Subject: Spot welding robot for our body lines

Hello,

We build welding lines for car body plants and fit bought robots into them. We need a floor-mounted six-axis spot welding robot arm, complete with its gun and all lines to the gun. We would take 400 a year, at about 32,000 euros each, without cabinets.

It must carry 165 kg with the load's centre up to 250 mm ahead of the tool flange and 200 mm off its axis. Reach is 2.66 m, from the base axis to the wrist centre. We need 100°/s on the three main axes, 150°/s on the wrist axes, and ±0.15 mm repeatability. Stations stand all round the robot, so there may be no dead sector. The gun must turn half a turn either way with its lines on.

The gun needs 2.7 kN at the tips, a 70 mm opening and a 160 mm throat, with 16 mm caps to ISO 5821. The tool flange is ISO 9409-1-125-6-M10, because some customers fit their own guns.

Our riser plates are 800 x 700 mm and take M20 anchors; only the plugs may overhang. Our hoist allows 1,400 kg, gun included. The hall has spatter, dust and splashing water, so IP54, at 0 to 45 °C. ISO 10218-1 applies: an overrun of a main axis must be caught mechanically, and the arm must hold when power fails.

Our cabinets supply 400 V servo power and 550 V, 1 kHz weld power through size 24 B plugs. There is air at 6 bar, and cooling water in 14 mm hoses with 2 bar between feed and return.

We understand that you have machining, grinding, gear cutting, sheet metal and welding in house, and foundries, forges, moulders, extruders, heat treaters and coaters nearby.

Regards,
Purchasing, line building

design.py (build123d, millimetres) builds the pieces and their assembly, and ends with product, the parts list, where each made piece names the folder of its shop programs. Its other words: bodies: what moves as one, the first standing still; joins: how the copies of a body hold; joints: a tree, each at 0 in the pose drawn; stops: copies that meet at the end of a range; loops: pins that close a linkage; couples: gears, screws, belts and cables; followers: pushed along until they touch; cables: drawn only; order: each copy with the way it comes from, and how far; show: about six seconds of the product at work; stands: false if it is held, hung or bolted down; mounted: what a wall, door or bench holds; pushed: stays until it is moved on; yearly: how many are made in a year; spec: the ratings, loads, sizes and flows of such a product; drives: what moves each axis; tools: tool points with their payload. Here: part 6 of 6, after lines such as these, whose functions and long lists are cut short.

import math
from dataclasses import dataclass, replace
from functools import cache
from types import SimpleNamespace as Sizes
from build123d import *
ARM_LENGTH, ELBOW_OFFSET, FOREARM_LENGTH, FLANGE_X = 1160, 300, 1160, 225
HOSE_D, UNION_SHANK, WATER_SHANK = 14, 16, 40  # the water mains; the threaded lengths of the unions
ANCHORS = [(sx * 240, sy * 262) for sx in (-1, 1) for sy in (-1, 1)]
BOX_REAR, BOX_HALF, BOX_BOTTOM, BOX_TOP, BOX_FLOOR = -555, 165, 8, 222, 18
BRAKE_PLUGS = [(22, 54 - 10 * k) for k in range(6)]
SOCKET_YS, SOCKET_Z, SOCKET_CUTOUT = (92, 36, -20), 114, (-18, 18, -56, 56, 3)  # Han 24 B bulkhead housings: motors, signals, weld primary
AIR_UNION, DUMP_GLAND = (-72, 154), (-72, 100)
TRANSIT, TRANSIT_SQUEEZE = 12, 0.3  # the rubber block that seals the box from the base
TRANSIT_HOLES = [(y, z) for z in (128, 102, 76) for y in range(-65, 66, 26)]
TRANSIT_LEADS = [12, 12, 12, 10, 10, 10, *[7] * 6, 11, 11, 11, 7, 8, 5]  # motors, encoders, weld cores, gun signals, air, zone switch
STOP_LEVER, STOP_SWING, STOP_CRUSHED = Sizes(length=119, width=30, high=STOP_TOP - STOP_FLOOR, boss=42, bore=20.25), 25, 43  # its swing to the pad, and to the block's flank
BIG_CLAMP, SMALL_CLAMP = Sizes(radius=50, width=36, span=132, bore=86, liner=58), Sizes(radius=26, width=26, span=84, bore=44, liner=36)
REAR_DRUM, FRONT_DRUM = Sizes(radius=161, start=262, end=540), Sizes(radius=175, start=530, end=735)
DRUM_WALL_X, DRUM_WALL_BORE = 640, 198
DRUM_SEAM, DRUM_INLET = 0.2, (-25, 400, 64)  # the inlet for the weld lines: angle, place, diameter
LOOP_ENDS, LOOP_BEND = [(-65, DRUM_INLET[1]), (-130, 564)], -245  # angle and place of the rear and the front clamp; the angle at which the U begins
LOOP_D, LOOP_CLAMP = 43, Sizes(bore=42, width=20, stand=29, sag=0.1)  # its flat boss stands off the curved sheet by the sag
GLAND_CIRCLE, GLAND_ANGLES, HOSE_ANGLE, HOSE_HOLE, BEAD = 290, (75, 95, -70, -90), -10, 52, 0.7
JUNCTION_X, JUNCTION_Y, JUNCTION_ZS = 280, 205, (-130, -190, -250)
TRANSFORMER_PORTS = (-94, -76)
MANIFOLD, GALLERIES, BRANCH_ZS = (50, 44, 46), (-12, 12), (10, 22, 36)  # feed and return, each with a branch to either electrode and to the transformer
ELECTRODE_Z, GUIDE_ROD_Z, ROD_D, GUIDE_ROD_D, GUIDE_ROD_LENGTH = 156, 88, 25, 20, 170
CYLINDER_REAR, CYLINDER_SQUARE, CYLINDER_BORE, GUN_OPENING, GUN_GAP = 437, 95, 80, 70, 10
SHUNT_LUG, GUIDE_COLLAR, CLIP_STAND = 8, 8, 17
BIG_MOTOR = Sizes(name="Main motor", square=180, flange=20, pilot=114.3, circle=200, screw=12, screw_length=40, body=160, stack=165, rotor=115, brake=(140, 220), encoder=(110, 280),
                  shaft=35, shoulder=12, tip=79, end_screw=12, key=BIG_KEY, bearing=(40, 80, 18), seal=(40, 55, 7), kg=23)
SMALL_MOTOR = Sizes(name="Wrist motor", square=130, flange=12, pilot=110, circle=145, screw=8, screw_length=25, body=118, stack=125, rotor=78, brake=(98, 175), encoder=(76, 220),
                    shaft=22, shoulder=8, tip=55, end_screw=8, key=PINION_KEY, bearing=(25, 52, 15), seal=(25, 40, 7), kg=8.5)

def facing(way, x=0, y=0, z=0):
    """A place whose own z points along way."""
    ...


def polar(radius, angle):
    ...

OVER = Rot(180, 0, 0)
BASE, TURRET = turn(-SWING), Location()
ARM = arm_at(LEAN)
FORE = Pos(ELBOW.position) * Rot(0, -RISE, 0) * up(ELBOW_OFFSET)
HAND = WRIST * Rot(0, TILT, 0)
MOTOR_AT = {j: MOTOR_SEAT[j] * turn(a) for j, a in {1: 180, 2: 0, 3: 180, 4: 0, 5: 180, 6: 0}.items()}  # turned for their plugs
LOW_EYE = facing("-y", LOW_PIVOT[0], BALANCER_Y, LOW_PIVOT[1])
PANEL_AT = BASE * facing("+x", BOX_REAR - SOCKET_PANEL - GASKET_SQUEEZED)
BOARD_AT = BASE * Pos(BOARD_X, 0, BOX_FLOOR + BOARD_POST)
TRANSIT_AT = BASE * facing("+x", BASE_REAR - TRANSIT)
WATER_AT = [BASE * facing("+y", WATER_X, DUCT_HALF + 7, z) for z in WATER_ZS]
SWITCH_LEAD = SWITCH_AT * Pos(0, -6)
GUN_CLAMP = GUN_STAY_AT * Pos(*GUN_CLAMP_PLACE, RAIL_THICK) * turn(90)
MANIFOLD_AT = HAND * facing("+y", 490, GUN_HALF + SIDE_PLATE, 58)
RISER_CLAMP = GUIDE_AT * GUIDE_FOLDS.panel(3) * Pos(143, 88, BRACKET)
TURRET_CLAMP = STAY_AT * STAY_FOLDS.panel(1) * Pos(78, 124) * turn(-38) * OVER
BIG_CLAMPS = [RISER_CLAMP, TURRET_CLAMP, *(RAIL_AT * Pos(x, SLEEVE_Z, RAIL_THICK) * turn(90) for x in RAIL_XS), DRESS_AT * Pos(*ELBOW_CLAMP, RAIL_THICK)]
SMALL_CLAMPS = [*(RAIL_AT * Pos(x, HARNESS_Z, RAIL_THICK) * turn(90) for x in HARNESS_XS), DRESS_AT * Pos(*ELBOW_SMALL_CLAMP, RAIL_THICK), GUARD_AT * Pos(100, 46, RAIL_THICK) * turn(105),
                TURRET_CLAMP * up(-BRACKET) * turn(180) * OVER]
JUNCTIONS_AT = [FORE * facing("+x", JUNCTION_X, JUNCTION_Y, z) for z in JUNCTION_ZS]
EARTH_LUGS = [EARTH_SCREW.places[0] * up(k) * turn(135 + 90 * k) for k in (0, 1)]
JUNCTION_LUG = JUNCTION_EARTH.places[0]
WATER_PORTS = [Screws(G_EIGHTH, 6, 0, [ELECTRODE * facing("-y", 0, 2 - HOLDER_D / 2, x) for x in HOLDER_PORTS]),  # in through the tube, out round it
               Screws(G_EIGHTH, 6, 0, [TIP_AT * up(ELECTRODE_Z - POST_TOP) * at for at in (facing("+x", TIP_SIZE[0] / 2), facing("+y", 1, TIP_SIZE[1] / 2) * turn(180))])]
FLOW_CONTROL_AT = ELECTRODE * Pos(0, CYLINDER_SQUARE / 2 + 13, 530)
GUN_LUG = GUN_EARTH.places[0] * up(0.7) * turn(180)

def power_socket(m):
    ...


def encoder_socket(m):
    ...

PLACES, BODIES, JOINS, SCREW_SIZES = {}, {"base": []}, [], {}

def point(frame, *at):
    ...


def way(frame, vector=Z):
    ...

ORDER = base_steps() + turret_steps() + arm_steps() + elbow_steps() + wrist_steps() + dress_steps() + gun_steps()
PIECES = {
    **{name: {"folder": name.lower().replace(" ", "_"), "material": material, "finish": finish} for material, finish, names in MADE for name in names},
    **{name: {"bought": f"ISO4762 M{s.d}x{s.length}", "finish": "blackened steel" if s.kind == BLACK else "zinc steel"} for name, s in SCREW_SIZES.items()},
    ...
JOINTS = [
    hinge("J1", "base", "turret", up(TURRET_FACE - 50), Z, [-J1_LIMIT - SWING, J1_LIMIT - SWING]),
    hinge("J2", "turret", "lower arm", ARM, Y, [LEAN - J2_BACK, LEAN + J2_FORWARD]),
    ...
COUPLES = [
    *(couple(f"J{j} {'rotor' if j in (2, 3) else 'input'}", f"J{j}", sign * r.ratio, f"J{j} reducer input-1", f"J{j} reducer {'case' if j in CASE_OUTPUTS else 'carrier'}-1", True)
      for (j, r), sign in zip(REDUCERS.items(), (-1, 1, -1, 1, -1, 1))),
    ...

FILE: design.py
# Rated: the motor's torque through the gearing at 85%, or the reducer's rating if that is less. Peak: 2.5 times that at most.
# With the arm stretched out, the balancer takes about 7300 N m off J2.
DRIVES = [
    {"joint": "J1", "by": ["Main motor stator-1", "Main motor rotor-1"], "rated": 4250, "peak": 10600, "speed": 125, "brake": True},
    {"joint": "J2", "by": ["Main motor stator-2", "Main motor rotor-2"], "rated": 4600, "peak": 11600, "speed": 115, "brake": True},
    {"joint": "J3", "by": ["Main motor stator-3", "Main motor rotor-3"], "rated": 4400, "peak": 11000, "speed": 121, "brake": True},
    {"joint": "J4", "by": ["Wrist motor stator-1", "Wrist motor rotor-1"], "rated": 975, "peak": 2400, "speed": 180, "brake": True},
    {"joint": "J5", "by": ["Wrist motor stator-2", "Wrist motor rotor-2"], "rated": 1000, "peak": 2500, "speed": 173, "brake": True, "with": "J4"},
    {"joint": "J6", "by": ["Wrist motor stator-3", "Wrist motor rotor-3"], "rated": 600, "peak": 1500, "speed": 260, "brake": True, "with": "J5"},  # it turns with J4 as well
    {"joint": "gun", "by": ["Gun cylinder-1", "Gun piston-1"], "rated": 3016, "peak": 3016, "speed": 300},
]


# ---------------------------------------------------------------- cables and hoses
def run(body, frame, *points):
    return [(body, (frame * Pos(*p)).position) for p in points]


def headings(route):
    legs = [(b - a).normalized() for (_, a), (_, b) in zip(route, route[1:])]
    return [(a + b).normalized() for a, b in zip([legs[0], *legs], [*legs, legs[-1]])]


def strand(route, radius, angle):
    """One lead of the bundle that follows a route."""
    side, (u, v), points = Vector(0.1, 1, 0), polar(radius, angle), []
    for (body, p), ahead in zip(route, headings(route)):
        side = (side - ahead * side.dot(ahead)).normalized()
        points.append((body, p + side * u + ahead.cross(side) * v))
    return points


def into(body, at, mouth, reach=22):
    """The last straight of a lead, into a plug or fitting."""
    return run(body, at, (0, 0, mouth + reach), (0, 0, mouth))


def cable(d, finish, *routes):
    route = [p for part in routes for p in part]
    return {"d": d, "finish": finish, "through": [[body, list(p), list(ahead)] for (body, p), ahead in zip(route, headings(route))]}


def through_clamp(body, at, clamp, ahead=1):
    return run(body, at, (0, -ahead * clamp.width, clamp.radius), (0, ahead * clamp.width, clamp.radius))


DUCT = run("base", BASE, (-250, 0, 80), (-120, 0, 66), (-36, 0, 88), (0, 0, 165), (0, 0, 230)) + run("turret", TURRET, (0, 0, 350), (0, 0, 410))
TURRET_SLEEVE = (run("turret", TURRET, (18, 28, 490), (45, 72, 590), (22, 92, 678)) + through_clamp("turret", RISER_CLAMP, BIG_CLAMP)
                 + run("turret", TURRET, (-220, 108, 688), (-325, 105, 640), (-405, 65, 570), (-440, -20, 505), (-390, -170, 445), (-295, -290, 420), (-195, -360, 400), (-80, -398, 386), (25, -404, 394)))
# Over each joint a sleeve bows out sideways, and is about a seventh longer than the widest span of its clamps: J2 715 for 620, J3 760 for 670, J5 715 for 615, J6 730 for 630
ARM_SLEEVE = (through_clamp("turret", TURRET_CLAMP, BIG_CLAMP, -1) + run("turret", TURRET, (240, -475, 535), (300, -530, 635)) + run("lower arm", TURRET, (265, -490, 745), (180, -400, 780))
              + through_clamp("lower arm", BIG_CLAMPS[2], BIG_CLAMP, -1) + run("lower arm", ARM, (610, -398, 108)) + through_clamp("lower arm", BIG_CLAMPS[3], BIG_CLAMP, -1)
              + run("lower arm", ARM, (1060, -425, 125)) + run("elbow", ARM, (1185, -395, 155), (1225, -270, 200), (1270, -150, 240)) + through_clamp("elbow", BIG_CLAMPS[4], BIG_CLAMP))
ELBOW_SLEEVE = run("elbow", FORE, (-245, -55, 0), (-235, 20, -12), (-205, 95, -80), (-130, 140, -138), (0, 175, -152), (150, 205, -172))
HARNESS = (run("turret", TURRET, (-16, 76, 490), (-45, 155, 555), (-150, 175, 590), (-295, 135, 565), (-372, 20, 525), (-365, -110, 495), (-285, -220, 470), (-170, -290, 430), (-60, -318, 408), (30, -322, 408))
           + through_clamp("turret", SMALL_CLAMPS[4], SMALL_CLAMP, -1) + run("turret", TURRET, (255, -385, 530), (305, -440, 655)) + run("lower arm", TURRET, (275, -400, 790), (170, -375, 860))
           + through_clamp("lower arm", SMALL_CLAMPS[0], SMALL_CLAMP, -1) + run("lower arm", ARM, (610, -334, 80)) + through_clamp("lower arm", SMALL_CLAMPS[1], SMALL_CLAMP, -1)
           + run("lower arm", ARM, (905, -340, 24), (995, -360, 42), (1100, -350, 75)) + run("elbow", ARM, (1215, -335, 80), (1305, -250, 105), (1270, -140, 165)) + through_clamp("elbow", SMALL_CLAMPS[2], SMALL_CLAMP))
WRIST_HOSE = (run("forearm", FORE, (630, *polar(GLAND_CIRCLE / 2, HOSE_ANGLE)), (690, *polar(GLAND_CIRCLE / 2, HOSE_ANGLE)), (805, 160, -40), (880, 274, -15), (1015, 313, -10), (1115, 228, -20))
              + through_clamp("wrist", SMALL_CLAMPS[3], SMALL_CLAMP, -1) + run("wrist", HAND, (176, 196, -92), (216, 245, -158))
              + run("flange", HAND, (280, 315, -188), (335, 385, -152), (340, 415, -72), (312, 378, -4), (286, 285, 10)) + through_clamp("flange", GUN_CLAMP, SMALL_CLAMP))
GUN_SLEEVE = run("flange", HAND, (302, -30, 10), (296, -86, 10), (262, -124, 8), (300, -142, 14), (400, -122, 24), (490, -116, 42), (565, -110, 80), (606, -88, 112))
WRIST_HOSE_D = SMALL_CLAMP.bore + 1  # its clamps squeeze it
BLACK_LEAD, BLUE_HOSE, CLOTH = "black rubber", "#1f6fe0 plastic", "#8a878c fabric"


def from_socket(n, z):
    return run("base", BASE, (BOX_REAR + 13, SOCKET_YS[n], SOCKET_Z + z), (BOX_REAR + 50, SOCKET_YS[n], SOCKET_Z + z))


def through_transit(k):
    return run("base", TRANSIT_AT * Pos(*TRANSIT_HOLES[k]), *((0, 0, z) for z in (-20, 0, TRANSIT, TRANSIT + 30)))


def motor_lead(j, n):
    """n: 0 power and brake, 1 encoder."""
    m, turned = BIG_MOTOR if j < 4 else SMALL_MOTOR, 60 * j + 30 * n
    last = {1: [(-60, 60, 470), (-200, 120, 480 + 12 * n), (-320, 105, 530 + 30 * n), (-358 + 14 * n, 35, 615 + 55 * n)],
            2: [(30, 55, 480), (130, 170, 620), (270, 230 + 40 * n, 770), (410, 270 + 55 * n, 768), (470 - 20 * n, 290 + 60 * n, 695)],
            3: [(-168, -68, -72), (-140, -44, -62), (-140, 0, -90), (-185, 80, -170), (-200, 190 + 40 * n, -265), (-165 + 12 * n, 255 + 60 * n, -298)],
            4: [(-180, -68, -55), (-165, -30, 20), (-120, 30, 50), (-75, 76, 82)] if n == 0 else [(-182, -70, -45), (-140, -58, 20), (-140, -60, 66), (-200, -74, 84), (-250, -66, 116), (-232, -54, 148), (-200, -50, 122)],
            5: [(-172, -100, -66), (-130, -185, -50), (-70, -212, -32)] if n == 0 else [(-176, -60, -52), (-150, -52, 30), (-170, -70, 72), (-216, -84, 74), (-240, -84, 30), (-216, -84, -16)],
            6: [(-180, -68, -50), (-185, -35, -14), (-195, 110, -30), (-140, 200, -36), (-70, 212, -30)] if n == 0 else [(-184, -70, -45), (-215, -45, 20), (-212, 50, 5)]}[j]
    body, frame = ("turret", TURRET) if j < 3 else ("elbow", FORE)
    k = 6 * n + j - 1
    return cable(TRANSIT_LEADS[k], BLACK_LEAD, from_socket(n, 16 * j - 56), through_transit(k), strand(DUCT, 30, turned), strand(HARNESS, (9, 15)[n], 90 * j + 45 * n) if j > 2 else [],
                 run(body, frame, *last), into(body, MOTOR_AT[j] * (power_socket, encoder_socket)[n](m), 34))


LINE_ANGLES = (HOSE_ANGLE - 4.5, HOSE_ANGLE, HOSE_ANGLE + 4.5, *GLAND_ANGLES)  # three weld cores, signals, air, water out and in
LINE_TURNS = (0, 52, 104, 147, 182, 234, 301)  # where each lies in the bundle
CORE_TURNS = (100, 220, 340)
LOOP_RADII, LOOP_TWIST = [drum.radius - LOOP_CLAMP.stand for drum in (REAR_DRUM, FRONT_DRUM)], 190  # the bundle is laid with the water on the outside of the U
LOOP_LANES, LOOP_EXIT = [(553, 159), (543, 153), (541, 142), (547, 132), (555, 122), (565, 138), (565, 152)], 44  # where each line lies beyond the front clamp, and the radius of its turn to the wall
PAST_PLATE = [[(384, 196, -112)], [(394, 208, -166), (408, 196, -112)], [(404, 210, -222), (430, 214, -160), (422, 200, -94)], [(388, 214, -48), (408, 196, -54)], [(382, 200, -60)], [(372, 206, -74)], [(372, 212, -92)]]


def to_elbow(n):
    """Line n of the gun, from inside the base to the junction plate."""
    return strand(DUCT, 15, LINE_TURNS[n]) + strand(TURRET_SLEEVE + ARM_SLEEVE + ELBOW_SLEEVE, 16, LINE_TURNS[n])


def in_drum(body, *points):
    """Points (place along the forearm, radius, angle)."""
    return run(body, FORE, *((x, *polar(r, a)) for x, r, a in points))


def drum_loop():
    """In at the inlet, back round the forearm, through the U, and on to the front clamp."""
    (inlet, rear, _), (inner, outer), (first, _), (last, front) = DRUM_INLET, LOOP_RADII, *LOOP_ENDS
    hook = [(rear, 182, inlet + 1), (rear, REAR_DRUM.radius + 1, inlet), (rear, inner + 10, inlet - 6), (rear, inner + 1, inlet - 16)]
    bend = [((rear + front) / 2 - u, inner + rise * (outer - inner), LOOP_BEND - math.degrees(v / inner))
            for k, rise in enumerate((0, 0, 0, 0, 0.15, 0.6, 1)) for u, v in [polar((front - rear) / 2, 30 * k)]]
    back, ahead = [(rear, inner, a) for a in range(first + 12, LOOP_BEND, -12)], [(front, outer, a) for a in range(last + 6, LOOP_BEND + 6, -12)][::-1]
    return in_drum("elbow", *hook, *back, *bend[:3]) + in_drum("forearm", *bend[3:], *ahead)


def to_drum(n):
    """On through the loop to the wall of the drum; the leads pass behind the water, which leaves first."""
    if n < len(JUNCTION_ZS):
        past_plate = run("elbow", JUNCTIONS_AT[n], (0, 0, 58), (0, 0, 70)) + run("elbow", FORE, *PAST_PLATE[n])
    else:
        past_plate = run("elbow", FORE, (240, 140 + 16 * n, -96), (320, 140 + 16 * n, -84), *PAST_PLATE[n])
    angle, radius, (x, lane) = LINE_ANGLES[n], GLAND_CIRCLE / 2, LOOP_LANES[n]
    start = angle - math.degrees(LOOP_EXIT / radius)
    around = [(x, lane, a) for a in range(round(start) - 14, LOOP_ENDS[1][0] + 18, -14)][::-1]
    out = [(x + LOOP_EXIT - u, lane + (radius - lane) * a / 90, start + math.degrees(v / radius)) for a in (0, 30, 60, 90) for u, v in [polar(LOOP_EXIT, a)]]
    wall = [(end, radius, angle) for end in ((622,) if n > 4 else (632, DRUM_WALL_X + 20))]
    return past_plate + strand(drum_loop(), 13, LINE_TURNS[n] + LOOP_TWIST) + in_drum("forearm", *around, *out, *wall)

def to_gun(n):
    angle = LINE_ANGLES[n]
    bow = [(DRUM_WALL_X + 20, *polar(GLAND_CIRCLE / 2, angle)), (700, *polar(GLAND_CIRCLE / 2, angle - 3 * (n < 3)))]
    bow += [] if n < 3 else [(790, *polar(146, angle * 0.92)), (850, *polar(160, angle * 0.55 - 8))]
    return run("forearm", FORE, *bow) + strand(WRIST_HOSE, 13, LINE_TURNS[n])[2 if n < 3 else 3:]


def from_water(n):
    return run("base", WATER_AT[n], (0, 0, -WATER_SHANK - 4), (0, 0, -WATER_SHANK - 50))


def on_gun(*points):
    return run("flange", HAND, *points)


def over_gun(offset):
    """From the gun's clamp through the cloth sleeve, and back under the cylinder."""
    points = [(296, 70, 16), (294, -30, 12), (278, -85, 10), (276, -122, 10), (310, -142, 14), (400, -122, 24), (490, -116, 42), (565, -106, 78), (604, -66, 96), (612, 0, 96), (612, 60, 96)]
    return strand(on_gun(*points), offset, 0)


def air_line(n):
    """From the valve up to the top of the cylinder, and along it into the flow control of the rear port (0), or into the front port (1)."""
    way, top, corner = 2 * n - 1, ELECTRODE_Z + CYLINDER_SQUARE / 2 + 13, 580 + 10 * n
    bend = [(corner + way * (26 - u), 26 - v, top) for a in (0, 30, 60, 90) for u, v in [polar(26, a)]]
    end = fitting(1)[1:] if n else into("flange", FLOW_CONTROL_AT, 8, 12)
    return cable(8, BLUE_HOSE, fitting(6 + n)[::-1], on_gun((637 + 18 * way, 118, 96), (616 + 10 * way, 110, 170), (corner + 4, 70, top - 4), *bend), end)


def fitting(n):
    return into("electrode" if n in (2, 3) else "flange", PLACES["Elbow fitting"][n] * facing("+x", z=13), 14)


def manifold(gallery, branch, side):
    """Into the feed (0) or the return (1), from the rear (-1) or the front (1)."""
    return run("flange", MANIFOLD_AT, *((side * (MANIFOLD[0] / 2 + out), GALLERIES[gallery], BRANCH_ZS[branch]) for out in (20, -8)))


def tie(route, k, d, past=0):
    """A cable tie round a sleeve of that diameter, so far past point k of its route."""
    return cable(5, "white plastic", [(body, p + headings(route)[k] * past) for a in range(0, 361, 30) for body, p in [strand(route, d / 2 + 1, a)[k]]])


CABLES = [
    *(motor_lead(j, n) for j in MOTOR_AT for n in (0, 1)),
    # Weld primary, and the earth of the gun's frame and secondary, 25 mm2 each. The two live cores unplug at the elbow; the earth is bolted there and in the transformer
    *(cable(11, BLACK_LEAD, from_socket(2, 30 * n - 30), through_transit(12 + n), to_elbow(n), into("elbow", JUNCTIONS_AT[n] * OVER, 34)) for n in range(3)),
    *(cable(11, BLACK_LEAD, to_drum(n), to_gun(n)[1:], strand(on_gun((286, 74, -4), (336, 18, -4), (400, 1, 6), (450, 0, 8)), 7, CORE_TURNS[n])) for n in range(3)),
    cable(7, BLACK_LEAD, from_socket(1, 50), through_transit(15), to_elbow(3), to_drum(3), to_gun(3)[1:], over_gun(5), on_gun((604, 112, 104), (580, 156, 74), (568, 156, 22), (568, 132, 10), (568, 113, 10))),  # valve; the next three are wired on from its terminal box
    *(cable(4, BLACK_LEAD, on_gun((start, 104, 24), (start, 114, 44), (start, 108, 86), (x, 66, 114), (x, 48, 140), (x, 43, ELECTRODE_Z))) for start, x in ((578, 520), (598, 596))),  # reed switches
    cable(4, BLACK_LEAD, on_gun((584, 104, -4), (572, 106, -22), (520, 108, -30), (476, 72, -70), (474, 46, -76), (497, 40, -76))),  # thermostat
    cable(6, BLACK_LEAD, from_socket(1, -20), run("base", PANEL_AT * Pos(*DUMP_GLAND), (10, 0, 60), (0, 0, 20), (0, 0, -40), (-26, -14, -62), (-52, -10, -52), (-54, 10, -51))),  # dump valve
    cable(8, BLUE_HOSE, run("base", PANEL_AT * Pos(*AIR_UNION), (-44, 4, -56), (-22, 2, -58), (0, 0, -36), (0, 0, -16))),  # air from the dump valve,
    cable(8, BLACK_LEAD, run("base", PANEL_AT * Pos(*AIR_UNION), (0, 0, 20), (0, 0, 56)), through_transit(16), to_elbow(4), to_drum(4), to_gun(4)[1:],
          over_gun(-5), on_gun((630, 100, 88)), fitting(8)),  # on to the gun's valve,
    air_line(0), air_line(1),  # and from it behind the piston, to shut the gun, and ahead of it, to open it
    *(cable(HOSE_D, BLACK_LEAD, from_water(k), to_elbow(6 - k), to_drum(6 - k)) for k in (0, 1)),  # water feed and return,
    *(cable(HOSE_D, finish, to_gun(6 - k), on_gun((288 + 15 * k, 96, 30 - 8 * k), (332 + 14 * k, 82, 41 - 17 * k), (400, 84, 52 - 18 * k)), manifold(k, 0, -1)) for k, finish in enumerate((BLUE_HOSE, "white plastic"))),
    *(cable(HOSE_D, BLUE_HOSE, manifold(k, 2, -1)[::-1], on_gun((410 + 12 * k, 142 - 10 * k, 20 - 10 * k), (424 + 14 * k, 128 - 14 * k, -70), (420 + 6 * k, 66, z - 16), (422 + 4 * k, 14, z - 6), (446, 0, z), (462, 0, z)))
      for k, z in enumerate(TRANSFORMER_PORTS)),  # to the transformer,
    cable(8, BLUE_HOSE, manifold(0, 1, 1)[::-1], on_gun((690, 100, 60), (750, 96, -40), (828, 66, -160), (913, 34, -189), (1020, 30, -170), (1088, 16, -140 - CLIP_STAND), (1112, 16, -140 - CLIP_STAND), (1251, 38, -138), (1312, 58, -90), (1326, 56, 30), (1314, 18, 92)), fitting(4)),
    cable(8, BLUE_HOSE, fitting(5)[::-1], on_gun((1254, 50, 50), (1215, 48, -60), (1100, 68, -88), (930, 84, -84), (790, 106, -20), (690, 110, 44)), manifold(1, 1, 1)),  # the fixed electrode
    cable(8, BLUE_HOSE, manifold(0, 0, 1)[::-1], on_gun((700, 79, 70), (790, 92, 44), (892, 80, 34)), run("electrode", HAND, (955, 60, 76), (1036, 56, 120)), fitting(2)),
    cable(8, BLUE_HOSE, fitting(3)[::-1], run("electrode", HAND, (1054, 68, 124), (950, 70, 90)), on_gun((860, 82, 48), (700, 79, 50)), manifold(1, 0, 1)),  # and the moving one
    cable(24, "#d9d6cc fabric", on_gun((768, 0, -84), (800, 0, -84), (868, 0, -80), (902, 0, -52), (916, 0, -16)), run("electrode", HAND, (966, 0, 2), (989, 0, 20), (992, 0, 43))),  # braided shunt, in a silicone-glass sleeve
    cable(5, BLACK_LEAD, run("base", SWITCH_LEAD, (0, 0, 0), (0, 0, -60), (0, 0, -85), (-2, -36, -122)), through_transit(17)[::-1], from_socket(1, -50)[::-1]),
    *(cable(5, BLACK_LEAD, run("base", BOARD_AT, (-30, y, 8), (-32, y, 24)), from_socket(n, -52)[:1]) for n, y in ((0, 29), (0, 9), (0, -8), (1, -27))),  # the board's brake outputs, 24 V out and in, and backup
    *(cable(3, BLACK_LEAD, run("base", BOARD_AT, (*at, 8), (*at, 26)), from_socket(0, 16 * j - 56)[::-1]) for j, at in enumerate(BRAKE_PLUGS, 1)),  # each brake's pair leaves its motor lead behind the socket
    *(cable(6, "#8fb400 plastic", from_socket(n, -46), into("base", lug * Pos(10.5, 0), 14)) for n, lug in zip((0, 2), EARTH_LUGS)),  # earth, from the motor and weld sockets
    cable(4, "#8fb400 plastic", into("elbow", JUNCTIONS_AT[2] * OVER, 34, 12)[::-1], run("elbow", JUNCTIONS_AT[2], (-30, 0, -36)), into("elbow", JUNCTION_LUG * Pos(10.5, 0), 14, 8)),  # and to the junction plate
    cable(6, "#8fb400 plastic", on_gun((468, 20, 8), (468, 50, 8), (476, 96, 8), (500, 122, 8), (526, 118, 8)), into("flange", GUN_LUG * Pos(10.5, 0), 14, 10)),  # and from the transformer's earth terminal to the gun's frame
    cable(72, CLOTH, TURRET_SLEEVE, ARM_SLEEVE[:2]),
    cable(84, CLOTH, ARM_SLEEVE),
    cable(70, "#3c3b40 fabric", ARM_SLEEVE[-2:], ELBOW_SLEEVE),
    cable(42, CLOTH, HARNESS),
    cable(LOOP_D, BLACK_LEAD, drum_loop()),
    cable(WRIST_HOSE_D, BLACK_LEAD, WRIST_HOSE),
    cable(70, CLOTH, GUN_SLEEVE),
    *(tie(TURRET_SLEEVE, k, 72, past) for k in (-2, -6) for past in (0, 18)), tie(GUN_SLEEVE, 5, 70),
    tie(WRIST_HOSE, -2, WRIST_HOSE_D, 5), tie(WRIST_HOSE, -1, WRIST_HOSE_D, -5),  # they bind the lines to the hose on each side of the gun's clamp
]

product = {
    "name": "Six-axis spot welding robot, 165 kg, with C-gun",
    "yearly": 400,
    "pieces": PIECES,
    "bodies": BODIES,
    "joins": JOINS,
    "joints": JOINTS,
    "loops": [{"between": ["balancer rod", "turret"], "at": point(LOW_EYE), "axis": way(LOW_EYE)}],
    "couples": COUPLES,
    "stops": [{"joint": "gun", "at": GUN_GAP, "between": ["Electrode cap-1", "Electrode cap-2"]}, {"joint": "gun", "at": -GUN_OPENING, "between": ["Gun piston-1", "Gun cylinder-1"]},
              *({"joint": "J1 stop", "at": side * STOP_SWING, "between": ["Stop lever-1", f"Stop pad-{k}"]} for k, side in enumerate((-1, 1), 1))],
    "followers": [{"joint": "J1 stop", "between": ["Stop lever-1", "Stop pin-1"], "pushed": True}],
    "drives": DRIVES,
    "tools": [{"on": "Tool flange-1", "at": point(HAND, FLANGE_X, 0, 0), "payload_kg": 165}],  # the gun, about 100 kg, is part of this payload
    # Supply rails, from the controller and the weld inverter in their own cabinets, by the three keyed sockets on the base:
    #   socket 1: 400 V three-phase from six servo drives (J1 to J3 12 A, 30 A peak; J4 to J6 4 A, 12 A peak) and six brake outputs, each a relay contact in +24 V (0.8 A, 0.5 A), with a common 0 V
    #   socket 2: 5 V 1 A and serial lines for the six encoders, 3.6 V backup from the board; 24 V 1 A for the zone switch, the dump valve, the gun's valve, reed switches and thermostat
    #   socket 3: 550 V 1 kHz, 145 A pulsed, and earth, from the weld inverter to the transformer
    # Each motor has one lead for power, earth and brake and one for its encoder. The two-channel stop circuit in the cabinet cuts drives, brake supply, inverter and both air valves, which vents the gun.
    # Water: the transformer (6 l/min) and each electrode (3 l/min) lie in parallel on the manifold, with 2 bar between the unions.
    "cables": CABLES,
    "order": ORDER,
    "show": [
        {"move": {"J1": -25, "J2": 45, "J3": -5, "J5": 35, "gun": -GUN_OPENING}, "seconds": 1.4},
        {"move": {"gun": GUN_GAP}, "seconds": 0.4},
        {"move": {"gun": -GUN_OPENING}, "seconds": 0.4},
        {"move": {"J1": 25, "J2": 55, "J3": 15, "J4": 60, "J5": -25, "J6": -90}, "seconds": 1.5},
        {"move": {"gun": GUN_GAP}, "seconds": 0.4},
        {"move": {"gun": -GUN_OPENING}, "seconds": 0.4},
        {"move": {"J1": 0, "J2": 0, "J3": 0, "J4": 0, "J5": 0, "J6": 0, "gun": 0}, "seconds": 1.5},
    ],
    "stands": False,
    "mounted": ["Base-1", *(f"Anchor stud-{k + 1}" for k in range(len(ANCHORS)))],  # the studs are drawn down to the floor that they are set in
    "spec": {"grams": 1080000,
             "volts": 400, "ip": 54, "mates": [["Tool flange-1", "PCD 125"]],
             "flows": [{"of": "water", "bar": 4, "in": point(ports.places[0], 0, 0, -2), "out": point(ports.places[1], 0, 0, -2), "bore": 3} for ports in WATER_PORTS]},
}
